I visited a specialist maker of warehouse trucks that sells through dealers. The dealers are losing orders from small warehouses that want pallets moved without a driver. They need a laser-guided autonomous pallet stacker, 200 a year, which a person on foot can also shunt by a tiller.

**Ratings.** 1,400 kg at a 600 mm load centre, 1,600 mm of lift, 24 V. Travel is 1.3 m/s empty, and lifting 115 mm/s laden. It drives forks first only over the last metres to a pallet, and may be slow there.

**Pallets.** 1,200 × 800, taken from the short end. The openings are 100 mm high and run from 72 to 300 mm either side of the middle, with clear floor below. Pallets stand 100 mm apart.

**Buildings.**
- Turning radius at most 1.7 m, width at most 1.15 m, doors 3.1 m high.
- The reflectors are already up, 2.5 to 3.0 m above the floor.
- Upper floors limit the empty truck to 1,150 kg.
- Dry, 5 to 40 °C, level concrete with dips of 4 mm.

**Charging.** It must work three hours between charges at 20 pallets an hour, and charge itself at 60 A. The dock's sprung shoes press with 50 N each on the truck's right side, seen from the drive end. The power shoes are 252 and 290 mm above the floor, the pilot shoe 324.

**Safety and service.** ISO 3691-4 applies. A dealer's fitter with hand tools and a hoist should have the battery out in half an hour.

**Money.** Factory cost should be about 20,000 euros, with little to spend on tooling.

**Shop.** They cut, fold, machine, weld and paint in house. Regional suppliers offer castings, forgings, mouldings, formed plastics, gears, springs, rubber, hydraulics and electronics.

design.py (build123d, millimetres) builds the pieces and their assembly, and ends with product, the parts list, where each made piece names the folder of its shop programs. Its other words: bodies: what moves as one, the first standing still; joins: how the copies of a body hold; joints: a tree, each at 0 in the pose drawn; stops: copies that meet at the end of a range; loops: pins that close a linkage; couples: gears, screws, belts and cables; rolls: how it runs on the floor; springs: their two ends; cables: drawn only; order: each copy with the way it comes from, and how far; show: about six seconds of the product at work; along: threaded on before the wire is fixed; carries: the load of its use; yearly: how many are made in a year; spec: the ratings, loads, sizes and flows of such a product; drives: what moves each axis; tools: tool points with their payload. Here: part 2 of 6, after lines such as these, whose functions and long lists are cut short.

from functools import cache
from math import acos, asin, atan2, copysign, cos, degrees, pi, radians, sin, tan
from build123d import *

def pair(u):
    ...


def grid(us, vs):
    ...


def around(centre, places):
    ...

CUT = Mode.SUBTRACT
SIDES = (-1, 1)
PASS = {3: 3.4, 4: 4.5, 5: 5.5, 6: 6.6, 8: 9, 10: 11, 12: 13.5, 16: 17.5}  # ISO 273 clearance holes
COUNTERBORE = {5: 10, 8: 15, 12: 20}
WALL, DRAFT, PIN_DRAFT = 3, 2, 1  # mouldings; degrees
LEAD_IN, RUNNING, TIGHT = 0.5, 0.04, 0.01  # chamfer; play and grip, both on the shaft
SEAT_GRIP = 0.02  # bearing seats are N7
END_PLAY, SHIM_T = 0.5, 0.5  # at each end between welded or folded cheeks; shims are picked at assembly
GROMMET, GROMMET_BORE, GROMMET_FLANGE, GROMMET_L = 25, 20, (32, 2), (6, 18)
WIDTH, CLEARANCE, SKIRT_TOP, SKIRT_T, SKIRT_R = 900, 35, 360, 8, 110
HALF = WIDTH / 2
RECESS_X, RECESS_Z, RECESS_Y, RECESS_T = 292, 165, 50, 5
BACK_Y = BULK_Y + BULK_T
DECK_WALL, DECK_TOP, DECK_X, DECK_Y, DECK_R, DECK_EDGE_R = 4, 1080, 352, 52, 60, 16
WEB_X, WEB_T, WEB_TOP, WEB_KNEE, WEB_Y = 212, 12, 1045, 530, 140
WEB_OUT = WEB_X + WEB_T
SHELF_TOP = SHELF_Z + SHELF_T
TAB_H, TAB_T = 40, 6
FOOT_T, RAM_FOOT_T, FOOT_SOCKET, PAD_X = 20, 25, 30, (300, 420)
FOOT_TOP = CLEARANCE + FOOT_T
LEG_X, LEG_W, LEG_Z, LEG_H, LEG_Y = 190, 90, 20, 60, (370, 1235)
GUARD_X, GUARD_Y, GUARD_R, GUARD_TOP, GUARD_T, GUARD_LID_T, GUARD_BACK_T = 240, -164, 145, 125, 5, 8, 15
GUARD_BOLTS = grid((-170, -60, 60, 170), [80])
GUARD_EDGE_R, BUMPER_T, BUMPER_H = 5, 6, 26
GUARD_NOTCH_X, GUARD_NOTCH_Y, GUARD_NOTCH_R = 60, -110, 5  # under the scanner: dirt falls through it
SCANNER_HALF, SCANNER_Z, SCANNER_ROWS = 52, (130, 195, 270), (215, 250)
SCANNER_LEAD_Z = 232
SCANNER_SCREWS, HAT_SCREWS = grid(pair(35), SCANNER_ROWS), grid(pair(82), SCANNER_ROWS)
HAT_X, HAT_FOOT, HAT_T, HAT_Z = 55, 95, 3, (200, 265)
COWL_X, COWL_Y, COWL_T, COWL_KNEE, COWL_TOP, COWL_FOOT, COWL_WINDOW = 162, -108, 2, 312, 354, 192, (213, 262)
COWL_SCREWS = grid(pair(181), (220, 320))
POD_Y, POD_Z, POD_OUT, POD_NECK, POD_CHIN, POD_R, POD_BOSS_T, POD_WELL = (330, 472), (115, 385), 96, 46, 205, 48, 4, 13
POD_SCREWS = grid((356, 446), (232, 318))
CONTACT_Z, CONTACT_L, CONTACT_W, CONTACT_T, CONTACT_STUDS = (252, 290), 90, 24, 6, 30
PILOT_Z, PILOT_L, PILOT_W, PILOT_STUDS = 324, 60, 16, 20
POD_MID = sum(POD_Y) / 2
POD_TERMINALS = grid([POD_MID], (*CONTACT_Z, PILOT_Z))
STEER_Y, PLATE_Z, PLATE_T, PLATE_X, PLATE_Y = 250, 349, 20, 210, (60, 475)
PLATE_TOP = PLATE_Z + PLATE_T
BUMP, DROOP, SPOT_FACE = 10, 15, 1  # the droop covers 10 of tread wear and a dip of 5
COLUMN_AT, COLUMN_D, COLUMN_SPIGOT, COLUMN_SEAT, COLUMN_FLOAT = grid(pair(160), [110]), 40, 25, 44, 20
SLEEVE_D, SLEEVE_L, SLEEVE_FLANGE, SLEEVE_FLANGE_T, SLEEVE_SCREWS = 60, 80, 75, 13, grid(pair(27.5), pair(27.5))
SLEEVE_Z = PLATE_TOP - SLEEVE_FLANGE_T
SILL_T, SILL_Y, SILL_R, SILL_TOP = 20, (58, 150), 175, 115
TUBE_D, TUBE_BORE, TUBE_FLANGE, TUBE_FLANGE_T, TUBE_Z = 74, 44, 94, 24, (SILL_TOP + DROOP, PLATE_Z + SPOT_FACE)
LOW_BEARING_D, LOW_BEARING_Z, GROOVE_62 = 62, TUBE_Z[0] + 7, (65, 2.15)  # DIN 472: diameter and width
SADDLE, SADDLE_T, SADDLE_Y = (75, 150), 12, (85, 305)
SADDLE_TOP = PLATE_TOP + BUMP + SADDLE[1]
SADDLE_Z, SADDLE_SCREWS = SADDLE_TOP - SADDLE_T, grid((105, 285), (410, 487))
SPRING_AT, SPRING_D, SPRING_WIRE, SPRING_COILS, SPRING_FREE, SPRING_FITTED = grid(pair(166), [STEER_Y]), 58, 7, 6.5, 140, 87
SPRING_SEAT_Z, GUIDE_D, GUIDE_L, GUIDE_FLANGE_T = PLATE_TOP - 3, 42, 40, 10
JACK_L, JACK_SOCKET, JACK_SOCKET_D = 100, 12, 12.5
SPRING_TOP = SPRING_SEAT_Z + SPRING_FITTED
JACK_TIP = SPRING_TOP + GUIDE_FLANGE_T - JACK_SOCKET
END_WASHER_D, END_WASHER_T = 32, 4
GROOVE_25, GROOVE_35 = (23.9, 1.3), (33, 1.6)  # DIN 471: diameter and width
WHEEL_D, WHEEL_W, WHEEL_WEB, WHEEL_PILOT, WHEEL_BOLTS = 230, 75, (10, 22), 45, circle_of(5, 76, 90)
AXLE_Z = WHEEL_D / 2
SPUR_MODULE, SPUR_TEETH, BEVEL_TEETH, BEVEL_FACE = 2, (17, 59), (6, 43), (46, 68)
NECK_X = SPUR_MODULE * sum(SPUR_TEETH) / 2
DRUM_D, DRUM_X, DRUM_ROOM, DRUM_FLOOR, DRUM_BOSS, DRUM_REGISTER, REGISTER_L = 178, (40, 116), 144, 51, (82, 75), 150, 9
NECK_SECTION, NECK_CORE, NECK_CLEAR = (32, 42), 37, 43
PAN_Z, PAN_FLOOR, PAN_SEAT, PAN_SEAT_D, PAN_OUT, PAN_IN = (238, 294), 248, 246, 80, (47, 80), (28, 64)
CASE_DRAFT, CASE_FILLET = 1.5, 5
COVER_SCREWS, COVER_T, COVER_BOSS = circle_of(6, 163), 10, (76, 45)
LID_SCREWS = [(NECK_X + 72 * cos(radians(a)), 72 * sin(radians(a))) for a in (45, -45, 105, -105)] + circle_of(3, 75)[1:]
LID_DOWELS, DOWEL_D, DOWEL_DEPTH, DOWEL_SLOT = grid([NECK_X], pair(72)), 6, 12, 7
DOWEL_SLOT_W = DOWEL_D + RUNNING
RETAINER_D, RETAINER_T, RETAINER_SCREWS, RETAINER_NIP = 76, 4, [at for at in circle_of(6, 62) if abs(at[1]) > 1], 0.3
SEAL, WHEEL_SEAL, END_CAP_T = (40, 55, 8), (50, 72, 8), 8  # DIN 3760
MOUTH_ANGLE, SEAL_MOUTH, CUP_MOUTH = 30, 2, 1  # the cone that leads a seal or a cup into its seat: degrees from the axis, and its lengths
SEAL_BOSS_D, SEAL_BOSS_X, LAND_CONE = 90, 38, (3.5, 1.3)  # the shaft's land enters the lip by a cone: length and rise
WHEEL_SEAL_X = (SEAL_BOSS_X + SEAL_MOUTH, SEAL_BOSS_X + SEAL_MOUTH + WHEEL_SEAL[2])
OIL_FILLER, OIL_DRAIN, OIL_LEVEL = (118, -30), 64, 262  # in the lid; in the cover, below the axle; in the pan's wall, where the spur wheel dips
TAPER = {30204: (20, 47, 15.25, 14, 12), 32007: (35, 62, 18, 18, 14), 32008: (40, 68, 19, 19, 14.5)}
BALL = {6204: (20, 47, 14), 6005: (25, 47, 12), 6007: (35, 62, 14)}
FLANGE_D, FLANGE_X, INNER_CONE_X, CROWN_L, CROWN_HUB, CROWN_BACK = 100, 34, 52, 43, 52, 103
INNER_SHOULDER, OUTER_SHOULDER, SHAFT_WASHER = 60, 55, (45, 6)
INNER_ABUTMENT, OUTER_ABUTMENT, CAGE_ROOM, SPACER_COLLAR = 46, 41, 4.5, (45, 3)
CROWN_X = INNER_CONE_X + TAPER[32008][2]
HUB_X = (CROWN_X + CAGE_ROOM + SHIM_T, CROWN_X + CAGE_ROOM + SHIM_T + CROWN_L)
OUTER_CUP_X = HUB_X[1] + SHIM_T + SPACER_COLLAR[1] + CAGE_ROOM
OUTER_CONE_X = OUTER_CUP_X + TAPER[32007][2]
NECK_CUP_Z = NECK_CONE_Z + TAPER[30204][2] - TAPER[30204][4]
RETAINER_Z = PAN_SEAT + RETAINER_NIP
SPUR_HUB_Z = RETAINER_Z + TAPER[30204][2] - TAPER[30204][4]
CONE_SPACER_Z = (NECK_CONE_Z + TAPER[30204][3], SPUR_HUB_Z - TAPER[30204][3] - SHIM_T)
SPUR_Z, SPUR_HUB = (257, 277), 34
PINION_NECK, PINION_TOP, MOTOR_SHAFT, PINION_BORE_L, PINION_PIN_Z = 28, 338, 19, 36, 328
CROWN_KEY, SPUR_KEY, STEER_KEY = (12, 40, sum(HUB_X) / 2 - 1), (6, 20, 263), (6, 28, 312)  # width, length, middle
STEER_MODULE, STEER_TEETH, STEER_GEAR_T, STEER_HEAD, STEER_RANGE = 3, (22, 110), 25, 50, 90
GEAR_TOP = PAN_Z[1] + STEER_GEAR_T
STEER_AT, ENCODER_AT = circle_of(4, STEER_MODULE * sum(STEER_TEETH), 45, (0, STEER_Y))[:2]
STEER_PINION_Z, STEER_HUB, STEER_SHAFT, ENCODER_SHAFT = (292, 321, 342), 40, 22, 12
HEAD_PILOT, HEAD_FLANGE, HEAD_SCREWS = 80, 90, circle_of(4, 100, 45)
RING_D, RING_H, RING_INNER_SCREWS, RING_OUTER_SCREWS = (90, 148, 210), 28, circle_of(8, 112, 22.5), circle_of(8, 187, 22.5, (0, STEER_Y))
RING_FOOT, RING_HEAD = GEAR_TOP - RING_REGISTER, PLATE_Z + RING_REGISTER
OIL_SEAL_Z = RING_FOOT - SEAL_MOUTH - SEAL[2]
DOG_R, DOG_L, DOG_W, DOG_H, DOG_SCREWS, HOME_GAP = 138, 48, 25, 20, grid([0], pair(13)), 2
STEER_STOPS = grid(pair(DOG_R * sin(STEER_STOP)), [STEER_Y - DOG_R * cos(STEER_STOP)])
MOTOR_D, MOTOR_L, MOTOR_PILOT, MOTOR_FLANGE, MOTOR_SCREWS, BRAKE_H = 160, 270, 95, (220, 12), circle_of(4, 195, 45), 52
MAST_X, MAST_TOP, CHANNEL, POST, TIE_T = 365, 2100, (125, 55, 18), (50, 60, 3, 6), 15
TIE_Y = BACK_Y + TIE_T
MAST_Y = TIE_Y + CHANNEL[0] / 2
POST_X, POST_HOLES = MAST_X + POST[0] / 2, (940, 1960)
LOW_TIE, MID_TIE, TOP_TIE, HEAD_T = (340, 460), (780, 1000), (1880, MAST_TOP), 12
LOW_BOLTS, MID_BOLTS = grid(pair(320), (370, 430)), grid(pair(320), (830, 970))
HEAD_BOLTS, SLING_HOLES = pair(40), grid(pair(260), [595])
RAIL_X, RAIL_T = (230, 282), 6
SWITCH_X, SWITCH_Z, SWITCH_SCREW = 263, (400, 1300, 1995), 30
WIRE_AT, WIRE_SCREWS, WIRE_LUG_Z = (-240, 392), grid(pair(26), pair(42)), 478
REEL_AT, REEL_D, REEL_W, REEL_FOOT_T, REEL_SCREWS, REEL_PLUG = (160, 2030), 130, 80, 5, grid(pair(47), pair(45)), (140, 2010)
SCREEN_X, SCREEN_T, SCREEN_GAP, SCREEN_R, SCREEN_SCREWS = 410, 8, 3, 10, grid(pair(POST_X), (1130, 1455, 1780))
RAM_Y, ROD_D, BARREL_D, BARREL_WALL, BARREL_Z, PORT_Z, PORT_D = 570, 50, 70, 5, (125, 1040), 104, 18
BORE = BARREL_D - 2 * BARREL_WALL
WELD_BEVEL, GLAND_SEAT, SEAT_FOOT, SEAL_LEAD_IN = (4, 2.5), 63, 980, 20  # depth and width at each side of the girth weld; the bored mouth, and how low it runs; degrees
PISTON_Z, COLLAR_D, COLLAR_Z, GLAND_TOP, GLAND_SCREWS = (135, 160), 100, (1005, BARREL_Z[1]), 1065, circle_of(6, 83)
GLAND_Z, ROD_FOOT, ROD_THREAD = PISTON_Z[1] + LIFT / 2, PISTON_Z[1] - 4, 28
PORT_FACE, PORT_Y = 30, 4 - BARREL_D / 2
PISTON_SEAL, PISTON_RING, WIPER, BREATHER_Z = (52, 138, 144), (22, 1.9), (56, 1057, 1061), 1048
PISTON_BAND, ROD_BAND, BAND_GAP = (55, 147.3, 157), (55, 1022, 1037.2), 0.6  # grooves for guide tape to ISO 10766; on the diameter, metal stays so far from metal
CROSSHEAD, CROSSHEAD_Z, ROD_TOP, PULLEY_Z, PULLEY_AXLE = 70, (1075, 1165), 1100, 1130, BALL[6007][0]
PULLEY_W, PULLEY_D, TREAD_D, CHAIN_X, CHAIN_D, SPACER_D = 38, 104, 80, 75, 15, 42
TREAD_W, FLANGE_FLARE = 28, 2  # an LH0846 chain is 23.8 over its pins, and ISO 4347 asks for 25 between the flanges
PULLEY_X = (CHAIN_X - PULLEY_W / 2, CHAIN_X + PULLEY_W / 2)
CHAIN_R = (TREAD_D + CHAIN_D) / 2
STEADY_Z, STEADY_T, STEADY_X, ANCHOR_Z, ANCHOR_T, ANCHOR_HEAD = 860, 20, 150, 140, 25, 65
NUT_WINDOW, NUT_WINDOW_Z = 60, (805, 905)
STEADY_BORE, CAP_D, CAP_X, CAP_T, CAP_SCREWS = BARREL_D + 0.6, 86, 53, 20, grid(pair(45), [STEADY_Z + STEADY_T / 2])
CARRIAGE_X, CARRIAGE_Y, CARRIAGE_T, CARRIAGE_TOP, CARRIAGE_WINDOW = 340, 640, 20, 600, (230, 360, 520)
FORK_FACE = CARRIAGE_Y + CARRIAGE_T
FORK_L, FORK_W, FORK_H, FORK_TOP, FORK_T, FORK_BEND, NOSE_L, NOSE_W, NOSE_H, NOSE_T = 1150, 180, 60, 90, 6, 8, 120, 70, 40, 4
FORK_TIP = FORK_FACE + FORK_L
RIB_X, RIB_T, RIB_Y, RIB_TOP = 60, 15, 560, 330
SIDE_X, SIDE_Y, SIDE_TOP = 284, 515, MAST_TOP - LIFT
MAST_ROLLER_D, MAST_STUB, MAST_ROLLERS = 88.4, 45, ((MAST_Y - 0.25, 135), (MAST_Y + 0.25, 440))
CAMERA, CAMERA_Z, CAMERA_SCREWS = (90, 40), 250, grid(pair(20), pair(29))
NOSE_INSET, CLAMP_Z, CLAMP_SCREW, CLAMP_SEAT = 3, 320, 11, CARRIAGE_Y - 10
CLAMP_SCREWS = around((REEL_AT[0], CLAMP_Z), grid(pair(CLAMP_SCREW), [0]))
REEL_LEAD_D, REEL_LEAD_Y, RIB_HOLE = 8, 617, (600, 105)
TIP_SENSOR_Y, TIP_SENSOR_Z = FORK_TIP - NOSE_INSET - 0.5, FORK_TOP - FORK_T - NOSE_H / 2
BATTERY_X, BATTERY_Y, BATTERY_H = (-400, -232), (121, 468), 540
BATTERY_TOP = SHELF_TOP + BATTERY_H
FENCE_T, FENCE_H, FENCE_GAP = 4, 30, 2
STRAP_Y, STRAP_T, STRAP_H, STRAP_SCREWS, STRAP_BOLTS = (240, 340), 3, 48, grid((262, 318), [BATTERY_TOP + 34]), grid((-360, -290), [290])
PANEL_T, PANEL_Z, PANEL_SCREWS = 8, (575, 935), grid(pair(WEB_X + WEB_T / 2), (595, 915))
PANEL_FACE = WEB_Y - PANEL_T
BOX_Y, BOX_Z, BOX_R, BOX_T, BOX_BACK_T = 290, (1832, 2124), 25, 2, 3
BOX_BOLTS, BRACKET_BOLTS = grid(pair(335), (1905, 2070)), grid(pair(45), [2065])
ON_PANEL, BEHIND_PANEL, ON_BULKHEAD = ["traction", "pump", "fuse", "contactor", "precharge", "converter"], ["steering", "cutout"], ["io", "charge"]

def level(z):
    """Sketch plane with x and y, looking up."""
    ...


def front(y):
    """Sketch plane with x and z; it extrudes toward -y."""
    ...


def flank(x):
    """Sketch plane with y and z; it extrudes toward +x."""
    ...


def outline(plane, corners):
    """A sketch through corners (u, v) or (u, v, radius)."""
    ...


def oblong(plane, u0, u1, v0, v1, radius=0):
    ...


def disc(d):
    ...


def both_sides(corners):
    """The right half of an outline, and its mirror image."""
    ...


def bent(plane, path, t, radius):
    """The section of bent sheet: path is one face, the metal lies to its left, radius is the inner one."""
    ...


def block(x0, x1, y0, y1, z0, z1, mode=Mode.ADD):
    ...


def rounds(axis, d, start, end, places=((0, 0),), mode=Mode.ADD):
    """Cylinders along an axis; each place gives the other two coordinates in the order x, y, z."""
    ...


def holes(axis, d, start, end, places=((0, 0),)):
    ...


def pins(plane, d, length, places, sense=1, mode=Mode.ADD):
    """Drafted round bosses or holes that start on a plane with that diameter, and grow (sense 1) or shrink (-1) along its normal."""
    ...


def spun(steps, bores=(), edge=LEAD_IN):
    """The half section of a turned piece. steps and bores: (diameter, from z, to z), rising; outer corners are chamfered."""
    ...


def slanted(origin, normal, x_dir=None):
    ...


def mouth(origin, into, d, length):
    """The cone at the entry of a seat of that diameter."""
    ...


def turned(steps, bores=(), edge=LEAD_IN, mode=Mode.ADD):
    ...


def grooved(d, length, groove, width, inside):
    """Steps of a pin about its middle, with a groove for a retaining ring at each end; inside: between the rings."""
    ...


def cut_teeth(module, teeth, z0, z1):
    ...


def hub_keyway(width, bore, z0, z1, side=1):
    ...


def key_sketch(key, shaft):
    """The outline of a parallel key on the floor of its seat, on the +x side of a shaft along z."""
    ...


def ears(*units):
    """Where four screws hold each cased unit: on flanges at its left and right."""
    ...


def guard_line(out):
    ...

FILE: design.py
def make_guard_band():
    with BuildPart() as band:
        extrude(bent(level(CLEARANCE), guard_line(0), GUARD_T, GUARD_R - GUARD_T), GUARD_TOP - GUARD_LID_T - CLEARANCE)
    return band.part


def make_guard_top():
    with BuildPart() as top:
        extrude(outline(level(GUARD_TOP - GUARD_LID_T), both_sides([(GUARD_X, -GUARD_BACK_T), (GUARD_X, GUARD_Y, GUARD_R)])), GUARD_LID_T)
        fillet(top.faces().sort_by(Axis.Z)[-1].edges().sort_by(Axis.Y)[:-1], GUARD_EDGE_R)
        extrude(outline(level(GUARD_TOP - GUARD_LID_T), both_sides([(GUARD_NOTCH_X, 0), (GUARD_NOTCH_X, GUARD_NOTCH_Y, GUARD_NOTCH_R)])), GUARD_LID_T, mode=CUT)
    return top.part


def make_guard_back():
    with BuildPart() as back:
        inner, under = GUARD_X - GUARD_T, GUARD_TOP - GUARD_LID_T
        extrude(outline(front(0), both_sides([(inner, CLEARANCE + GUARD_T), (inner, under), (GUARD_X, under), (GUARD_X, GUARD_TOP, GUARD_EDGE_R)])), GUARD_BACK_T)
        holes("y", 10, -GUARD_BACK_T, 0, GUARD_BOLTS)
    return back.part


def make_scanner_bracket():
    with BuildPart() as hat:
        half = [(HAT_X, 0), (HAT_X, RECESS_Y - HAT_T), (HAT_FOOT, RECESS_Y - HAT_T)]
        extrude(bent(level(HAT_Z[0]), [(-x, y) for x, y in half[::-1]] + half, HAT_T, HAT_T), HAT_Z[1] - HAT_Z[0])
        holes("y", PASS[5], 0, HAT_T, SCANNER_SCREWS)
        holes("y", 20, 0, HAT_T, [(0, SCANNER_LEAD_Z)])
        holes("y", PASS[5], RECESS_Y - HAT_T, RECESS_Y, HAT_SCREWS)
    return hat.part


def make_scanner_cowl():
    low, end, relief = SCANNER_Z[1], RECESS_Y - 3 * COWL_T, 3 * COWL_T
    with BuildPart() as cowl:
        half = [(COWL_X, COWL_Y), (COWL_X, RECESS_Y - COWL_T), (COWL_FOOT, RECESS_Y - COWL_T)]
        extrude(bent(level(low), [(-x, y) for x, y in half[::-1]] + half, COWL_T, COWL_T), COWL_TOP - low)
        slope = [(COWL_Y - 1, COWL_KNEE - relief), (COWL_Y + 2 * relief, COWL_KNEE - relief), (COWL_Y + 2 * relief, COWL_KNEE + COWL_T), (end, COWL_TOP - COWL_T)]
        extrude(outline(flank(0), slope + [(RECESS_Y + 1, COWL_TOP - COWL_T), (RECESS_Y + 1, SKIRT_TOP), (COWL_Y - 1, SKIRT_TOP)]), HALF, both=True, mode=CUT)
        roof = [(end, COWL_TOP), (COWL_Y, COWL_KNEE), (COWL_Y, COWL_WINDOW[1])]
        extrude(bent(flank(0), roof, COWL_T, COWL_T), COWL_X - 2 * COWL_T - 1, both=True)
        extrude(oblong(front(COWL_Y + COWL_T), -SCANNER_HALF, SCANNER_HALF, *COWL_WINDOW, 8), COWL_T, mode=CUT)
        holes("y", PASS[5], RECESS_Y - COWL_T, RECESS_Y, COWL_SCREWS)
    return cowl.part


POD_STUDS = around((POD_MID, 0), grid(pair(CONTACT_STUDS), CONTACT_Z) + grid(pair(PILOT_STUDS), [PILOT_Z]))


def pod_form(inset):
    """The pod as a solid, that far inside its skin."""
    lean = tan(radians(DRAFT))
    with BuildPart() as form:
        block(0, POD_OUT - inset, 0, 2 * POD_MID, 0, 2 * POD_Z[1])
        for side, y, z in zip(SIDES, POD_Y, POD_Z):
            split(bisect_by=slanted((0, y, 0), (lean, side, 0)).offset(-inset), keep=Keep.BOTTOM)
            split(bisect_by=slanted((0, 0, z), (lean, 0, side)).offset(-inset), keep=Keep.BOTTOM)
        for end, radius in ((-1, POD_R), (0, 22)):
            fillet(form.edges().filter_by(Axis.Y).group_by(Axis.X)[-1].sort_by(Axis.Z)[end], radius - inset)
        fillet([e for end in (0, -1) for e in form.faces().sort_by(Axis.Y)[end].edges() if e.center().X > 1], 12 - inset)
    return form.part


def pod_step():
    """The gap between the skirt and the pod's chin."""
    low, drop = POD_Z[0] - 10, POD_NECK * tan(radians(PIN_DRAFT))
    with BuildPart() as step:
        corners = [(0, low - drop), (POD_NECK, low), (POD_NECK, POD_CHIN - drop), (0, POD_CHIN)]
        extrude(outline(front(POD_MID), corners), POD_OUT, both=True)
    return step.part


def pod_room():
    """What the mould's core leaves free: the inside, less a floor at the chin and four screw tubes, and the step under the chin."""
    lean = POD_OUT * tan(radians(PIN_DRAFT))
    with BuildPart() as room:
        add(pod_form(WALL))
        extrude(outline(front(2 * POD_MID), [(0, POD_CHIN), (POD_OUT, POD_CHIN - lean), (POD_OUT, POD_CHIN + 1.5 + lean), (0, POD_CHIN + 1.5)]), 2 * POD_MID, mode=CUT)
        pins(flank(0), POD_WELL + 5, POD_OUT, POD_SCREWS, mode=CUT)
        add(pod_step())
        rounds("x", PASS[6], POD_OUT - WALL - 1, POD_OUT, POD_STUDS)
        rounds("x", 14, POD_OUT - WALL - 1, POD_OUT, POD_TERMINALS)
    return room.part


def pod_wells():
    """The screws sit at the bottom of these."""
    with BuildPart() as wells:
        pins(flank(0), PASS[6], POD_BOSS_T, POD_SCREWS)
        pins(flank(POD_BOSS_T), POD_WELL, POD_OUT, POD_SCREWS)
    return wells.part


def make_charging_pod():
    with BuildPart() as pod:
        add(pod_form(0))
        add(pod_room(), mode=CUT)
        add(pod_wells(), mode=CUT)
    return pod.part


def copper_bar(length, width, studs):
    extrude(oblong(level(0), *pair(width / 2), *pair(length / 2), 6), CONTACT_T)
    holes("z", 6, 0, CONTACT_T, grid([0], (-studs, 0, studs)))


def make_contact_bar():
    with BuildPart() as bar:
        copper_bar(CONTACT_L, CONTACT_W, CONTACT_STUDS)
    return bar.part


def make_pilot_bar():
    """It tells the truck that it is docked. Being shorter, it makes last and breaks first."""
    with BuildPart() as bar:
        copper_bar(PILOT_L, PILOT_W, PILOT_STUDS)
    return bar.part


# ---------------------------------------------------------------- sprung drive plate

GUIDE_SCREWS = [screw for at in COLUMN_AT for screw in around(at, SLEEVE_SCREWS)]
FIXTURE_HOLES = grid(pair(70), (85, 450))  # for the mill's fixture, and later for the eye bolts that hoist the drive unit


def make_drive_plate():
    with BuildPart() as plate:
        extrude(oblong(level(PLATE_Z), -PLATE_X, PLATE_X, *PLATE_Y, 8), PLATE_T)
        through = lambda d, places: holes("z", d, PLATE_Z, PLATE_TOP, places)
        through(MOTOR_PILOT, [(0, STEER_Y)])
        holes("z", RING_D[2], PLATE_Z, RING_HEAD, [(0, STEER_Y)])
        through(HEAD_PILOT, [STEER_AT, ENCODER_AT])
        through(SLEEVE_D, COLUMN_AT)
        holes("z", TUBE_FLANGE + 2, PLATE_Z, TUBE_Z[1], COLUMN_AT)
        holes("z", SPRING_D + 1, SPRING_SEAT_Z, PLATE_TOP, SPRING_AT)
        through(PASS[8], RING_OUTER_SCREWS + GUIDE_SCREWS)
        holes("z", COUNTERBORE[8], PLATE_TOP - 9, PLATE_TOP, RING_OUTER_SCREWS)
        through(8, around((0, STEER_Y), MOTOR_SCREWS) + FIXTURE_HOLES)
        through(6, around(STEER_AT, HEAD_SCREWS) + around(ENCODER_AT, HEAD_SCREWS))
        through(16, STEER_STOPS)
        through(20, around((0, STEER_Y), [OIL_FILLER]))
        through(12, [(0, STEER_Y - DOG_R)])
    return plate.part


COLUMN_END, COLUMN_FOOT, SADDLE_THREAD = SILL_TOP - SILL_T + 1, SILL_TOP - SPOT_FACE, 28


def make_guide_sill():
    """Welded between the webs, clear of the gear case. It holds the columns' feet square, on spot faces, and ends the droop."""
    with BuildPart() as sill:
        extrude(oblong(level(SILL_TOP - SILL_T), -WEB_X, WEB_X, *SILL_Y), SILL_T)
        holes("z", 2 * SILL_R, SILL_TOP - SILL_T, SILL_TOP, [(0, STEER_Y)])
        holes("z", COLUMN_SPIGOT, SILL_TOP - SILL_T, SILL_TOP, COLUMN_AT)
        holes("z", COLUMN_SEAT, COLUMN_FOOT, SILL_TOP, COLUMN_AT)
    return sill.part


def make_guide_column():
    with BuildPart() as column:
        turned([(COLUMN_SPIGOT - RUNNING, COLUMN_END, COLUMN_FOOT), (COLUMN_D, COLUMN_FOOT, SADDLE_Z)], edge=1)
        holes("z", 16, SADDLE_Z - SADDLE_THREAD, SADDLE_Z)
        holes("z", 10, COLUMN_END, COLUMN_END + 22)
    return column.part


def make_guide_tube():
    """It hangs under the plate and carries the lower bearing; its pilot shares the upper bearing's hole."""
    (low, high), (groove, width), seat_top = TUBE_Z, GROOVE_62, LOW_BEARING_Z + SLEEVE_L
    with BuildPart() as tube:
        turned([(TUBE_D, low, high - TUBE_FLANGE_T), (TUBE_FLANGE, high - TUBE_FLANGE_T, high), (SLEEVE_D - RUNNING, high, SLEEVE_Z - END_PLAY)],
               [(LOW_BEARING_D, low, seat_top), (TUBE_BORE, seat_top, SLEEVE_Z - END_PLAY)])
        holes("z", groove, LOW_BEARING_Z - width, LOW_BEARING_Z)
        holes("z", 8, high - 19, high, SLEEVE_SCREWS)
    return tube.part


SADDLE_MID = sum(SADDLE_Y) / 2


def make_spring_saddle():
    """An angle, drawn about its heel, and drilled at both ends to serve on either side.

    A column's screw finds its place in a wide hole, the jack screw runs in a tapped one, and the long leg ends the bump travel.
    """
    (reach, drop), t = SADDLE, SADDLE_T
    from_heel = lambda x, y: grid([WEB_X - x], pair(y - SADDLE_MID))
    with BuildPart() as saddle:
        extrude(outline(front(0), [(0, 0), (reach, 0), (reach, t), (t, t), (t, drop), (0, drop)]), SADDLE_Y[1] - SADDLE_MID, both=True)
        holes("z", COLUMN_FLOAT, 0, t, from_heel(*COLUMN_AT[1]))
        holes("z", 12, 0, t, from_heel(*SPRING_AT[1]))
        holes("x", 10, 0, t, [(y - SADDLE_MID, SADDLE_TOP - z) for y, z in SADDLE_SCREWS])
    return saddle.part


def make_spring_guide():
    """It caps the spring; the jack screw's tip turns in its socket."""
    top = SPRING_TOP + GUIDE_FLANGE_T
    with BuildPart() as guide:
        turned([(GUIDE_D, SPRING_TOP - GUIDE_L, SPRING_TOP), (SPRING_D, SPRING_TOP, top)], edge=1)
        holes("z", JACK_SOCKET_D, JACK_TIP, top)
    return guide.part


def make_drive_spring():
    with BuildPart() as spring:
        turned([(SPRING_D, 0, SPRING_FITTED)], [(SPRING_D - 2 * SPRING_WIRE, 0, SPRING_FITTED)], edge=0)
    return spring.part


def make_end_washer():
    with BuildPart() as washer:
        extrude(disc(END_WASHER_D), END_WASHER_T)
        holes("z", PASS[10], 0, END_WASHER_T)
    return washer.part


def make_shaft_washer():
    with BuildPart() as washer:
        extrude(disc(SHAFT_WASHER[0]), SHAFT_WASHER[1])
        holes("z", PASS[10], 0, SHAFT_WASHER[1])
    return washer.part


# ---------------------------------------------------------------- gear case and gears

def egg(plane, radii):
    """The outline round the motor pinion and the spur wheel."""
    lean = acos((radii[0] - radii[1]) / NECK_X)
    touch = [(x + r * cos(lean), r * sin(lean)) for x, r in zip((0, NECK_X), radii)]
    with BuildSketch(plane) as shape:
        with BuildLine():
            for (x, y), end in zip(touch, (-radii[0], NECK_X + radii[1])):
                ThreePointArc((x, y), (end, 0), (x, -y))
            for side in SIDES:
                Line(*[(x, side * y) for x, y in touch])
        make_face()
    return shape.sketch


def drafted(origin, normal):
    """Trims an end face to a shallow roof whose ridge lies in the parting plane, y = 0."""
    for side in SIDES:
        split(bisect_by=slanted(origin, Vector(normal) + Vector(0, side * tan(radians(CASE_DRAFT)), 0)), keep=Keep.BOTTOM)


def case_outside(stock=0):
    """Drum, seal boss, neck and pan as cast; stock stands on the three machined faces."""
    with BuildPart() as case:
        with BuildPart():
            rounds("x", DRUM_D, DRUM_X[0] - 5, DRUM_X[1] + stock, [(0, AXLE_Z)])
            drafted((DRUM_X[0], 0, 0), (-1, 0, 0))
            if stock:
                drafted((DRUM_X[1] + stock, 0, 0), (1, 0, 0))
        with BuildPart():
            with Locations(slanted((SEAL_BOSS_X - stock, 0, AXLE_Z), (1, 0, 0))):
                Cone(SEAL_BOSS_D / 2 - stock, SEAL_BOSS_D / 2 + 2 * CASE_FILLET, 2 * CASE_FILLET + stock, align=(Align.CENTER, Align.CENTER, Align.MIN))
            if stock:
                drafted((SEAL_BOSS_X - stock, 0, 0), (-1, 0, 0))
        with BuildPart():
            extrude(egg(level(PAN_Z[0] - 5), PAN_OUT), PAN_Z[1] - PAN_Z[0] + 5 + stock)
            drafted((0, 0, PAN_Z[0]), (0, 0, -1))
            if stock:
                drafted((0, 0, PAN_Z[1] + stock), (0, 0, 1))
        with BuildSketch(level(AXLE_Z)):
            with Locations((NECK_X + 1, 0)):
                Ellipse(*NECK_SECTION)
        extrude(amount=PAN_FLOOR - AXLE_Z)
        fillet([e for f in case.faces().filter_by(GeomType.EXTRUSION) for e in f.edges() if e.geom_type != GeomType.LINE], CASE_FILLET - 1)
    return case.part


def case_room(past):
    """What the core leaves free; it runs that far past the two open faces."""
    with BuildPart() as room:
        rounds("x", DRUM_ROOM, DRUM_FLOOR, DRUM_X[1] + past, [(0, AXLE_Z)])
        holes("x", DRUM_BOSS[0], DRUM_FLOOR, DRUM_BOSS[1], [(0, AXLE_Z)])
        fillet(room.edges().filter_by(GeomType.CIRCLE).group_by(Axis.X)[0], CASE_FILLET)
        extrude(egg(level(PAN_FLOOR), PAN_IN), PAN_Z[1] - PAN_FLOOR + past)
        fillet(room.edges().filter_by_position(Axis.Z, PAN_FLOOR, PAN_FLOOR), CASE_FILLET)
        rounds("z", NECK_CORE, AXLE_Z + DRUM_ROOM / 3, PAN_FLOOR, [(NECK_X, 0)])
    return room.part


def make_gear_case():
    axle, neck = [(0, AXLE_Z)], [(NECK_X, 0)]
    with BuildPart() as case:
        add(case_outside())
        add(case_room(1), mode=CUT)
        holes("x", INNER_SHOULDER, 0, DRUM_BOSS[1], axle)
        holes("x", TAPER[32008][1] - SEAT_GRIP, 0, CROWN_X, axle)
        holes("x", WHEEL_SEAL[1], 0, WHEEL_SEAL_X[1], axle)  # the cup passes the seal's seat untouched, and the seal stops on its shoulder
        mouth((SEAL_BOSS_X, 0, AXLE_Z), (1, 0, 0), WHEEL_SEAL[1], SEAL_MOUTH)
        mouth((WHEEL_SEAL_X[1], 0, AXLE_Z), (1, 0, 0), TAPER[32008][1] - SEAT_GRIP, CUP_MOUTH)
        holes("x", DRUM_REGISTER, DRUM_X[1] - REGISTER_L - 1, DRUM_X[1], axle)
        with Locations(slanted((DRUM_X[1], 0, AXLE_Z), (-1, 0, 0))):  # lead-in for the cover's O-ring
            Cone(DRUM_REGISTER / 2 + 1, DRUM_REGISTER / 2, 1, align=(Align.CENTER, Align.CENTER, Align.MIN), mode=CUT)
        holes("x", 6, DRUM_X[1] - 16, DRUM_X[1], around(axle[0], COVER_SCREWS))
        holes("z", NECK_CLEAR, AXLE_Z + DRUM_ROOM / 2 - 8, PAN_FLOOR, neck)
        holes("z", TAPER[30204][1] - SEAT_GRIP, NECK_CUP_Z, PAN_FLOOR, neck)
        holes("z", PAN_SEAT_D, PAN_SEAT, PAN_FLOOR + 1, neck)
        mouth((NECK_X, 0, PAN_SEAT), (0, 0, -1), TAPER[30204][1] - SEAT_GRIP, CUP_MOUTH)
        holes("z", 5, PAN_SEAT - 13, PAN_SEAT, around(neck[0], RETAINER_SCREWS))
        holes("z", 8, PAN_Z[1] - 19, PAN_Z[1], LID_SCREWS)
        holes("z", DOWEL_D, PAN_Z[1] - DOWEL_DEPTH, PAN_Z[1], LID_DOWELS[:1])
        with BuildSketch(level(PAN_Z[1])) as slot, Locations(LID_DOWELS[1]):
            SlotOverall(DOWEL_SLOT, DOWEL_SLOT_W, rotation=90)
        extrude(slot.sketch, -DOWEL_DEPTH, mode=CUT)
        holes("x", 10, NECK_X, NECK_X + PAN_OUT[1], [(0, OIL_LEVEL)])
    return case.part


COVER_RING_X = DRUM_X[1] - REGISTER_L / 2

def make_case_cover():
    """Turned about z, which lies along the wheel's axle."""
    face = DRUM_X[1]
    start, end, groove = face - REGISTER_L, face + COVER_BOSS[1], (COVER_RING_X - 1.7, COVER_RING_X + 1.7)
    pilot = DRUM_REGISTER - 0.12
    with BuildPart() as cover:
        turned([(pilot, start, groove[0]), (DRUM_REGISTER - 4, *groove), (pilot, groove[1], face), (DRUM_D, face, face + COVER_T), (COVER_BOSS[0], face + COVER_T, end)])
        turned([(OUTER_SHOULDER, start, OUTER_CUP_X), (TAPER[32007][1] - SEAT_GRIP, OUTER_CUP_X, end)], edge=0, mode=CUT)
        mouth((0, 0, end), (0, 0, -1), TAPER[32007][1] - SEAT_GRIP, SEAL_MOUTH)
        holes("z", PASS[6], face, face + COVER_T, [(v, u) for u, v in COVER_SCREWS])
        holes("z", 10, start, face + COVER_T, [(-OIL_DRAIN, 0)])
    return cover.part


SHAFT_STEP = HUB_X[1] - END_PLAY
SHAFT_SEATS = [(WHEEL_SEAL[0], FLANGE_X, INNER_CONE_X), (TAPER[32008][0] + TIGHT, INNER_CONE_X, SHAFT_STEP), (TAPER[32007][0] + TIGHT, SHAFT_STEP, OUTER_CONE_X - END_PLAY)]


def make_wheel_shaft():
    """Two keys, face to face, carry the drive's and the brake's torque."""
    bore, end, land, (run, rise) = TAPER[32008][0], SHAFT_SEATS[-1][2], WHEEL_SEAL[0] / 2, LAND_CONE
    with BuildPart() as shaft:
        turned([(WHEEL_PILOT - RUNNING, *WHEEL_WEB), (FLANGE_D, WHEEL_WEB[1], FLANGE_X), *SHAFT_SEATS])
        revolve(outline(Plane.XZ, [(land, INNER_CONE_X - run), (land, INNER_CONE_X), (land - rise, INNER_CONE_X)]), Axis.Z, mode=CUT)
        holes("z", 10, WHEEL_WEB[1], FLANGE_X, WHEEL_BOLTS)
        holes("z", 10, end - 22, end)
        for turn in (0, 180):
            extrude(Rot(0, 0, turn) * key_sketch(CROWN_KEY, bore), bore / 2, mode=CUT)
    return shaft.part


def make_crown_spacer():
    span = (CROWN_X, CROWN_X + CAGE_ROOM)
    with BuildPart() as spacer:
        turned([(INNER_ABUTMENT, *span)], [(TAPER[32008][0] + 0.1, *span)], edge=0.2)
    return spacer.part


def make_wheel_spacer():
    """Its collar spans the shaft's step to the crown wheel's hub."""
    start, shoulder = HUB_X[1] + SHIM_T, OUTER_CUP_X - CAGE_ROOM
    with BuildPart() as spacer:
        turned([(SPACER_COLLAR[0], start, shoulder), (OUTER_ABUTMENT, shoulder, OUTER_CUP_X)], [(TAPER[32007][0] + 0.1, start, OUTER_CUP_X)], edge=0.2)
    return spacer.part


def make_cup_spacer():
    _, outside, _, _, cup = TAPER[30204]
    length = RETAINER_Z - NECK_CUP_Z - 2 * cup
    with BuildPart() as spacer:
        turned([(outside - 0.1, 0, length)], [(outside - 7, 0, length)])
    return spacer.part


def make_cone_spacer():
    """With its shim it takes the end bolt's pull, and sets the preload of the two neck bearings."""
    with BuildPart() as spacer:
        turned([(27, *CONE_SPACER_Z)], [(TAPER[30204][0] + 0.2, *CONE_SPACER_Z)])
    return spacer.part


def make_cup_retainer():
    """It stands a nip above its seat, so that the screws always clamp the cups."""
    with BuildPart() as retainer:
        extrude(disc(RETAINER_D), RETAINER_T)
        holes("z", NECK_CLEAR + 1, 0, RETAINER_T)
        holes("z", PASS[5], 0, RETAINER_T, RETAINER_SCREWS)
    return retainer.part


def tip_d(module, teeth):
    return module * (teeth + 2)


def spur_wheel_blank():
    return spun([(SPUR_HUB, SPUR_HUB_Z, SPUR_Z[0]), (tip_d(SPUR_MODULE, SPUR_TEETH[1]), *SPUR_Z)], [(TAPER[30204][0], SPUR_HUB_Z, SPUR_Z[1])])


def make_spur_wheel():
    with BuildPart() as wheel:
        revolve(spur_wheel_blank(), Axis.Z)
        cut_teeth(SPUR_MODULE, SPUR_TEETH[1], *SPUR_Z)
        hub_keyway(SPUR_KEY[0], TAPER[30204][0], SPUR_HUB_Z, SPUR_Z[1])
    return wheel.part


PINION_Z = (SPUR_Z[0] - 1, SPUR_Z[1] + 0.5)


def motor_pinion_blank():
    """Its hub is the land of the upper oil seal."""
    with BuildSketch(Plane.XZ) as half:
        add(Plane.XZ.to_local_coords(spun([(tip_d(SPUR_MODULE, SPUR_TEETH[0]), *PINION_Z), (PINION_NECK, PINION_Z[1], PAN_Z[1]), (SEAL[0], PAN_Z[1], PINION_TOP)])))
        with Locations((0, PINION_TOP)):
            Rectangle(MOTOR_SHAFT, 2 * PINION_BORE_L, mode=CUT)
    return half.sketch


def make_motor_pinion():
    with BuildPart() as pinion:
        revolve(motor_pinion_blank(), Axis.Z)
        cut_teeth(SPUR_MODULE, SPUR_TEETH[0], *PINION_Z)
        holes("x", 6, -SEAL[0], SEAL[0], [(0, PINION_PIN_Z)])
    return pinion.part


def steering_gear_blank():
    with BuildPart() as blank:
        rounds("z", tip_d(STEER_MODULE, STEER_TEETH[1]), PAN_Z[1], GEAR_TOP)
        holes("z", SEAL[0] + 4, PAN_Z[1], GEAR_TOP)
    return blank.part


def make_steering_gear():
    """It is the lid of the gear case too."""
    with BuildPart() as gear:
        add(steering_gear_blank())
        holes("z", RING_D[1], RING_FOOT, GEAR_TOP)
        holes("z", SEAL[1], OIL_SEAL_Z, GEAR_TOP)
        mouth((0, 0, RING_FOOT), (0, 0, -1), SEAL[1], SEAL_MOUTH)
        holes("z", PASS[8], PAN_Z[1], GEAR_TOP, LID_SCREWS)
        holes("z", COUNTERBORE[8], GEAR_TOP - 9, GEAR_TOP, LID_SCREWS)
        holes("z", DOWEL_D, PAN_Z[1], GEAR_TOP, LID_DOWELS)
        holes("z", 8, GEAR_TOP - 17, GEAR_TOP, RING_INNER_SCREWS)
        holes("z", 8, GEAR_TOP - 19, GEAR_TOP, around((0, -DOG_R), DOG_SCREWS))
        holes("z", 10, PAN_Z[1], GEAR_TOP, [OIL_FILLER])
        cut_teeth(STEER_MODULE, STEER_TEETH[1], PAN_Z[1], GEAR_TOP)
    return gear.part


def small_gear_blank(bore):
    low, high, top = STEER_PINION_Z
    return spun([(tip_d(STEER_MODULE, STEER_TEETH[0]), low, high), (STEER_HUB, high, top)], [(bore, low, top)])


def make_steering_pinion():
    with BuildPart() as pinion:
        revolve(small_gear_blank(STEER_SHAFT), Axis.Z)
        cut_teeth(STEER_MODULE, STEER_TEETH[0], *STEER_PINION_Z[:2])
        hub_keyway(STEER_KEY[0], STEER_SHAFT, STEER_PINION_Z[0], STEER_PINION_Z[2])
    return pinion.part


ENCODER_SCREW_Z = sum(STEER_PINION_Z[1:]) / 2


def make_encoder_gear():
    with BuildPart() as gear:
        revolve(small_gear_blank(ENCODER_SHAFT), Axis.Z)
        cut_teeth(STEER_MODULE, STEER_TEETH[0], *STEER_PINION_Z[:2])
        holes("x", 6, 0, STEER_HUB, [(0, ENCODER_SCREW_Z)])
    return gear.part


def make_steering_dog():
    """It passes the home switch and meets the heads of the two stop screws."""
    with BuildPart() as dog:
        extrude(oblong(front(DOG_L / 2), -DOG_W / 2, DOG_W / 2, 0, DOG_H), DOG_L)
        holes("z", PASS[8], 0, DOG_H, DOG_SCREWS)
        holes("z", COUNTERBORE[8], DOG_H - 9, DOG_H, DOG_SCREWS)
    return dog.part


# ---------------------------------------------------------------- mast weldment

def make_mast_channel():
    depth, flange, wall = CHANNEL
    with BuildPart() as channel:
        with BuildSketch(level(FOOT_TOP)):
            Rectangle(depth, flange, align=(Align.CENTER, Align.MIN))
            with Locations((0, wall)):
                Rectangle(depth - 2 * wall, flange, align=(Align.CENTER, Align.MIN), mode=CUT)
        extrude(amount=MAST_TOP - FOOT_TOP)
        holes("z", 10, MAST_TOP - 24, MAST_TOP, grid(HEAD_BOLTS, [wall / 2]))
    return channel.part


def box_tube(section, z0, z1):
    w, h, wall, radius = section
    with BuildSketch(level(z0)) as tube:
        RectangleRounded(w, h, radius)
        RectangleRounded(w - 2 * wall, h - 2 * wall, radius - wall, mode=CUT)
    extrude(tube.sketch, z1 - z0)


def make_cable_post():
    with BuildPart() as post:
        box_tube(POST, FOOT_TOP, MAST_TOP)
        holes("y", GROMMET, -POST[1], 0, grid([0], POST_HOLES))
        holes("y", 6, -POST[1], 0, [(0, z) for x, z in SCREEN_SCREWS if x > 0])
    return post.part


def switch_screws(z):
    return grid([SWITCH_X], (z - SWITCH_SCREW, z + SWITCH_SCREW))


def tie(span):
    extrude(oblong(front(TIE_Y), -MAST_X, MAST_X, *span), TIE_T)


def make_lower_tie():
    with BuildPart() as plate:
        tie(LOW_TIE)
        holes("y", 12, BACK_Y, TIE_Y, LOW_BOLTS)
        holes("y", 4, BACK_Y, TIE_Y, switch_screws(SWITCH_Z[0]) + around(WIRE_AT, WIRE_SCREWS))
    return plate.part


def make_middle_tie():
    """A window behind each fixed chain anchor breaks the steady's weld, and gives a ring spanner room on both nuts."""
    with BuildPart() as plate:
        tie(MID_TIE)
        for x in pair(CHAIN_X):
            extrude(oblong(front(TIE_Y), x - NUT_WINDOW / 2, x + NUT_WINDOW / 2, *NUT_WINDOW_Z, 10), TIE_T, mode=CUT)
        holes("y", 12, BACK_Y, TIE_Y, MID_BOLTS)
    return plate.part


def make_top_tie():
    with BuildPart() as plate:
        tie(TOP_TIE)
        holes("y", 8, BACK_Y, TIE_Y, BOX_BOLTS + BRACKET_BOLTS)
        holes("y", 4, BACK_Y, TIE_Y, switch_screws(SWITCH_Z[2]) + ears("computer") + ears("safety"))
        holes("y", 6, BACK_Y, TIE_Y, around(REEL_AT, REEL_SCREWS))
        holes("y", 30, BACK_Y, TIE_Y, [REEL_PLUG])
    return plate.part


def make_switch_rail():
    with BuildPart() as rail:
        extrude(oblong(front(TIE_Y), *RAIL_X, MID_TIE[1], TOP_TIE[0]), RAIL_T)
        holes("y", 4, BACK_Y, TIE_Y, switch_screws(SWITCH_Z[1]))
    return rail.part


def make_ram_steady():
    """With its cap it steadies the barrel; it holds the fixed ends of both chains. Welded above and below, between and beside the tie's windows."""
    top = STEADY_Z + STEADY_T
    with BuildPart() as steady:
        half = [(STEADY_X, TIE_Y), (STEADY_X, RIB_Y - 8, 10), (CAP_X + 3, RIB_Y - 8, 10), (CAP_X + 3, RAM_Y)]
        extrude(outline(level(STEADY_Z), both_sides(half)), STEADY_T)
        holes("z", STEADY_BORE, STEADY_Z, top, [(0, RAM_Y)])
        holes("z", PASS[16], STEADY_Z, top, grid(pair(CHAIN_X), [RAM_Y - CHAIN_R]))
        holes("y", 8, RAM_Y - 20, RAM_Y, CAP_SCREWS)
    return steady.part


def make_steady_cap():
    top = STEADY_Z + STEADY_T
    with BuildPart() as cap:
        rounds("z", CAP_D, STEADY_Z, top)
        block(-CAP_X, CAP_X, 0, CAP_T, STEADY_Z, top)
        split(bisect_by=Plane.XZ, keep=Keep.BOTTOM)
        holes("z", STEADY_BORE, STEADY_Z, top)
        holes("y", PASS[8], 0, CAP_T, CAP_SCREWS)
    return cap.part


SCREEN_Z = (DECK_TOP + SCREEN_GAP, BOX_Z[0] - SCREEN_GAP)


def make_mast_screen():
    """A clear pane between the operator and the chains, pulleys and carriage (ISO 3691-1)"""
    with BuildPart() as screen:
        extrude(oblong(front(BACK_Y), -SCREEN_X, SCREEN_X, *SCREEN_Z, SCREEN_R), SCREEN_T)
        holes("y", 8, BACK_Y - SCREEN_T, BACK_Y, SCREEN_SCREWS)
    return screen.part


MAST_HEAD_BOLTS = grid(pair(MAST_X - CHANNEL[2] / 2), [MAST_Y + y for y in HEAD_BOLTS])


def make_mast_head():
    """It closes the channels, is the carriage's last stop, and takes the hooks of a crane."""
    with BuildPart() as head:
        out, post_end = MAST_X + POST[0], BACK_Y + POST[1]
        half = [(out, BACK_Y, POST[3]), (out, post_end, POST[3]), (MAST_X + 6, TIE_Y + CHANNEL[0], 8)]
        extrude(outline(level(MAST_TOP), both_sides(half)), HEAD_T)
        holes("z", PASS[10], MAST_TOP, MAST_TOP + HEAD_T, MAST_HEAD_BOLTS)
        holes("z", 32, MAST_TOP, MAST_TOP + HEAD_T, SLING_HOLES)
    return head.part


# ---------------------------------------------------------------- carriage weldment

def make_carriage_plate():
    half, low, high = CARRIAGE_WINDOW
    with BuildPart() as plate:
        extrude(outline(front(FORK_FACE), both_sides([(CARRIAGE_X, FORK_TOP, 10), (CARRIAGE_X, CARRIAGE_TOP, 40)])), CARRIAGE_T)
        extrude(oblong(front(FORK_FACE), -half, half, low, high, 30), CARRIAGE_T, mode=CUT)
        w, h = CAMERA[0] / 2 + 1, CAMERA[1] / 2 + 1
        extrude(oblong(front(FORK_FACE), -w, w, CAMERA_Z - h, CAMERA_Z + h, 4), CARRIAGE_T, mode=CUT)
        holes("y", 5, CARRIAGE_Y, CARRIAGE_Y + 14, around((0, CAMERA_Z), CAMERA_SCREWS) + CLAMP_SCREWS + ears("hub"))
    return plate.part


def make_carriage_side():
    with BuildPart() as side:
        extrude(outline(flank(0), [(SIDE_Y, FORK_TOP, 30), (CARRIAGE_Y, FORK_TOP), (CARRIAGE_Y, SIDE_TOP), (SIDE_Y, SIDE_TOP, 8)]), CARRIAGE_T / 2, both=True)
        holes("x", MAST_STUB, -CARRIAGE_T, CARRIAGE_T, MAST_ROLLERS)
    return side.part


NOSE_Y = FORK_TIP - NOSE_L
NOSE_ROOT = FORK_W / 2 - FORK_T - FORK_BEND - 2
NOSE_R, NOSE_RELIEF, NOSE_RAMP = 24, 6, 90


def make_fork():
    half, low = FORK_W / 2, FORK_TOP - FORK_H
    with BuildPart() as fork:
        extrude(bent(front(NOSE_Y), [(half, low), (half, FORK_TOP), (-half, FORK_TOP), (-half, low)], FORK_T, FORK_BEND), NOSE_Y - CARRIAGE_Y)
        tongue = [(NOSE_ROOT, NOSE_Y), (NOSE_ROOT, NOSE_Y + NOSE_RELIEF), (half - NOSE_INSET, NOSE_Y + NOSE_RELIEF), (NOSE_W / 2, FORK_TIP, NOSE_R)]
        extrude(outline(level(FORK_TOP - FORK_T), both_sides(tongue)), FORK_T)
    return fork.part


def make_fork_rib():
    """Two run inside each fork, deepest at the heel, and rise behind the carriage plate to carry its moment."""
    low, under = FORK_TOP - FORK_H, FORK_TOP - FORK_T
    corners = [(RIB_Y, LEG_Z, 20), (FORK_FACE + 200, LEG_Z), (FORK_FACE + 800, low), (NOSE_Y - 30, low + 30), (NOSE_Y - 30, under),
               (CARRIAGE_Y, under), (CARRIAGE_Y, RIB_TOP), (CARRIAGE_Y - 25, RIB_TOP), (RIB_Y, FORK_TOP + 50, 60)]
    with BuildPart() as rib:
        extrude(outline(flank(0), corners), RIB_T / 2, both=True)
        holes("x", GROMMET, -RIB_T, RIB_T, [RIB_HOLE])
    return rib.part


def make_fork_nose():
    """It runs out to the fork's full width and depth, and leads a pallet in. The tip sensor sits behind its face."""
    low, tip = FORK_TOP - FORK_T - NOSE_H, Vector(NOSE_W / 2 - NOSE_INSET, FORK_TIP - NOSE_INSET)
    flare = atan2(FORK_W / 2 - tip.X, tip.Y - NOSE_Y)
    root = Vector(FORK_W / 2, NOSE_Y + NOSE_T * sin(flare))
    with BuildPart() as nose:
        half = [(root.X, root.Y), (tip.X, tip.Y)]
        extrude(bent(level(low), half + [(-x, y) for x, y in half[::-1]], NOSE_T, 14), NOSE_H)
        along = (tip - root).normalized()
        ramp = extrude(outline(slanted(root, (along.Y, -along.X, 0), along), [(0, FORK_TOP - FORK_H), (NOSE_RAMP, low), (0, low)]), -NOSE_T)
        mirror(ramp, Plane.YZ)
        holes("y", 12, FORK_TIP - 3 * NOSE_T, FORK_TIP, [(0, TIP_SENSOR_Z)])
    return nose.part


def make_anchor_block():
    """Welded all round with 6 mm fillets, which the anchor's nuts clear."""
    with BuildPart() as anchor:
        extrude(outline(level(ANCHOR_Z), both_sides([(22, CARRIAGE_Y), (22, RAM_Y + CHAIN_R - 25, 15)])), ANCHOR_T)
        holes("z", PASS[16], ANCHOR_Z, ANCHOR_Z + ANCHOR_T, [(0, RAM_Y + CHAIN_R)])
    return anchor.part


WIRE_END = (WIRE_AT[0] - 15, TIE_Y + 30)


def make_wire_lug():
    x, y = WIRE_END
    with BuildPart() as lug:
        extrude(outline(level(WIRE_LUG_Z), [(-SIDE_X, y - 12), (x + 12, y - 12, 8), (x + 12, y + 12, 8), (-SIDE_X, y + 12)]), TAB_T)
        holes("z", 7, WIRE_LUG_Z, WIRE_LUG_Z + TAB_T, [(x - 4, y)])  # the wire's clip hooks in here
    return lug.part


# ---------------------------------------------------------------- ram; its pieces stand on the ram's axis

def make_ram_base():
    (deep, wide), seam = WELD_BEVEL, BARREL_Z[0]
    with BuildPart() as base:
        turned([(FOOT_SOCKET, CLEARANCE + 1, FOOT_TOP), (BARREL_D, FOOT_TOP, seam), (BORE - 0.4, seam, PISTON_Z[0])], edge=1)
        revolve(outline(Plane.XZ, [(BARREL_D / 2 - deep, seam), (BARREL_D / 2, seam - wide), (BARREL_D / 2, seam)]), Axis.Z, mode=CUT)
        holes("z", 20, PORT_Z - 14, PISTON_Z[0])
        holes("y", PORT_D, -BARREL_D, 0, [(0, PORT_Z)])
        holes("y", PORT_FACE, -BARREL_D, PORT_Y, [(0, PORT_Z)])  # spot face to ISO 9974-1
    return base.part


def make_ram_barrel():
    """Bevelled for the girth weld. The gland's seat is bored after the collar is welded on, to 25 past that seam; the piston's seal enters by a long cone."""
    (low, high), (deep, wide), floor = BARREL_Z, WELD_BEVEL, SEAT_FOOT
    inner, seat, outer = BORE / 2, GLAND_SEAT / 2, BARREL_D / 2
    with BuildPart() as barrel:
        bored = [(seat + LEAD_IN, high), (seat, high - LEAD_IN), (seat, floor), (inner, floor - (seat - inner) / tan(radians(SEAL_LEAD_IN)))]
        revolve(outline(Plane.XZ, [(inner, low), (outer - deep, low), (outer, low + wide), (outer, high), *bored]), Axis.Z)
    return barrel.part


def make_ram_collar():
    """Welded round the barrel's mouth, along its lower edge."""
    with BuildPart() as collar:
        turned([(COLLAR_D, *COLLAR_Z)], [(BARREL_D + 0.4, *COLLAR_Z)], edge=1)
        holes("z", 8, COLLAR_Z[1] - 19, COLLAR_Z[1], GLAND_SCREWS)
    return collar.part


def make_ram_gland():
    """It guides the rod on a band and ends the stroke. The rod side breathes through the band's cut."""
    with BuildPart() as gland:
        turned([(BORE - 1.5, GLAND_Z, COLLAR_Z[0]), (GLAND_SEAT - RUNNING, *COLLAR_Z), (COLLAR_D, COLLAR_Z[1], GLAND_TOP)], [(ROD_D + BAND_GAP, GLAND_Z, GLAND_TOP)])
        holes("z", *ROD_BAND)
        holes("z", *WIPER)
        holes("z", PASS[8], COLLAR_Z[1], GLAND_TOP, GLAND_SCREWS)
        holes("y", 5, -COLLAR_D, 0, [(0, BREATHER_Z)])
    return gland.part


def make_ram_rod():
    with BuildPart() as rod:
        turned([(ROD_D, ROD_FOOT, ROD_TOP)], edge=1)
        holes("z", 12, ROD_FOOT, ROD_FOOT + ROD_THREAD)
    return rod.part


def make_ram_piston():
    """The recess in its top centres it on the rod. Air under it goes back to the tank with the first strokes."""
    (low, high), seat, land = PISTON_Z, ROD_FOOT - PISTON_RING[1], BORE - BAND_GAP
    with BuildPart() as piston:
        turned([(land, low, PISTON_SEAL[1]), PISTON_SEAL, (land, PISTON_SEAL[2], PISTON_BAND[1]), PISTON_BAND, (land, PISTON_BAND[2], high)],
               [(COUNTERBORE[12], low, low + 13), (PASS[12], low + 13, seat), (PISTON_RING[0], seat, ROD_FOOT), (ROD_D + RUNNING, ROD_FOOT, high)])
    return piston.part


ROD_SCREW_Z = (CROSSHEAD_Z[0] + ROD_TOP) / 2


def make_crosshead():
    half = CROSSHEAD / 2
    with BuildPart() as head:
        extrude(oblong(level(CROSSHEAD_Z[0]), -half, half, -half, half), CROSSHEAD_Z[1] - CROSSHEAD_Z[0])
        holes("z", ROD_D + 0.05, CROSSHEAD_Z[0], ROD_TOP)
        holes("x", PULLEY_AXLE, -half, half, [(0, PULLEY_Z)])
        holes("y", 8, 0, half, [(0, ROD_SCREW_Z)])
        holes("z", 8, PULLEY_Z, CROSSHEAD_Z[1])
    return head.part


def make_pulley_axle():
    with BuildPart() as axle:
        turned(grooved(PULLEY_AXLE - RUNNING / 2, 2 * PULLEY_X[1] + 14, *GROOVE_35, 2 * PULLEY_X[1] + 1), edge=1)
    return axle.part


def make_chain_pulley():
    """It runs on two sealed ball bearings, centred under the chain; the flanges open outward."""
    (x0, x1), seat, width = PULLEY_X, BALL[6007][1] - SEAT_GRIP, BALL[6007][2]
    groove = [(d / 2, CHAIN_X + side * half) for side in SIDES for d, half in ((PULLEY_D, TREAD_W / 2 + FLANGE_FLARE), (TREAD_D, TREAD_W / 2))[::-side]]
    with BuildPart() as pulley:
        turned([(PULLEY_D, x0, x1)], [(seat, x0, x0 + width), (seat - 6, x0 + width, x1 - width), (seat, x1 - width, x1)])
        revolve(outline(Plane.XZ, groove), Axis.Z, mode=CUT)
    return pulley.part


def make_pulley_spacer():
    with BuildPart() as spacer:
        turned([(SPACER_D, CROSSHEAD / 2, PULLEY_X[0])], [(PULLEY_AXLE + 0.2, CROSSHEAD / 2, PULLEY_X[0])])
    return spacer.part


PULLEY_RIB = PULLEY_W - 2 * BALL[6007][2]


def make_bearing_spacer():
    """It lies between a pulley's two inner rings."""
    with BuildPart() as spacer:
        turned([(SPACER_D, 0, PULLEY_RIB)], [(PULLEY_AXLE + 0.2, 0, PULLEY_RIB)])
    return spacer.part


# ---------------------------------------------------------------- controller panel and battery strap

def make_controller_panel():
    with BuildPart() as panel:
        extrude(oblong(front(WEB_Y), -WEB_OUT - 4, WEB_OUT + 4, *PANEL_Z, 8), PANEL_T)
        holes("y", 8, PANEL_FACE, WEB_Y, PANEL_SCREWS)  # wide, for the welded webs' spread
        holes("y", 5, PANEL_FACE, WEB_Y, ears(*ON_PANEL, *BEHIND_PANEL))
    return panel.part


def make_battery_fence():
    """It keeps the battery's foot from sliding forward or outward."""
    x, y = BATTERY_X[0] - FENCE_GAP, BATTERY_Y[0] - FENCE_GAP
    with BuildPart() as fence:
        extrude(bent(level(SHELF_TOP), [(BATTERY_X[1], y), (x, y), (x, sum(BATTERY_Y) / 2)], FENCE_T, FENCE_T), FENCE_H)
    return fence.part


def make_battery_strap():
    """Its slots take up the battery's height."""
    with BuildPart() as strap:
        path = [(BATTERY_X[0] + 15, BATTERY_TOP + STRAP_T), (-WEB_OUT - STRAP_T, BATTERY_TOP + STRAP_T), (-WEB_OUT - STRAP_T, BATTERY_TOP + STRAP_H)]
        extrude(bent(front(STRAP_Y[1]), path[::-1], STRAP_T, STRAP_T), STRAP_Y[1] - STRAP_Y[0])
        with BuildSketch(flank(-WEB_OUT - STRAP_T)), Locations(*STRAP_SCREWS):
            SlotOverall(PASS[8] + 4, PASS[8], rotation=90)
        extrude(amount=STRAP_T, mode=CUT)
        holes("z", PASS[8], BATTERY_TOP, BATTERY_TOP + STRAP_T, STRAP_BOLTS)
    return strap.part
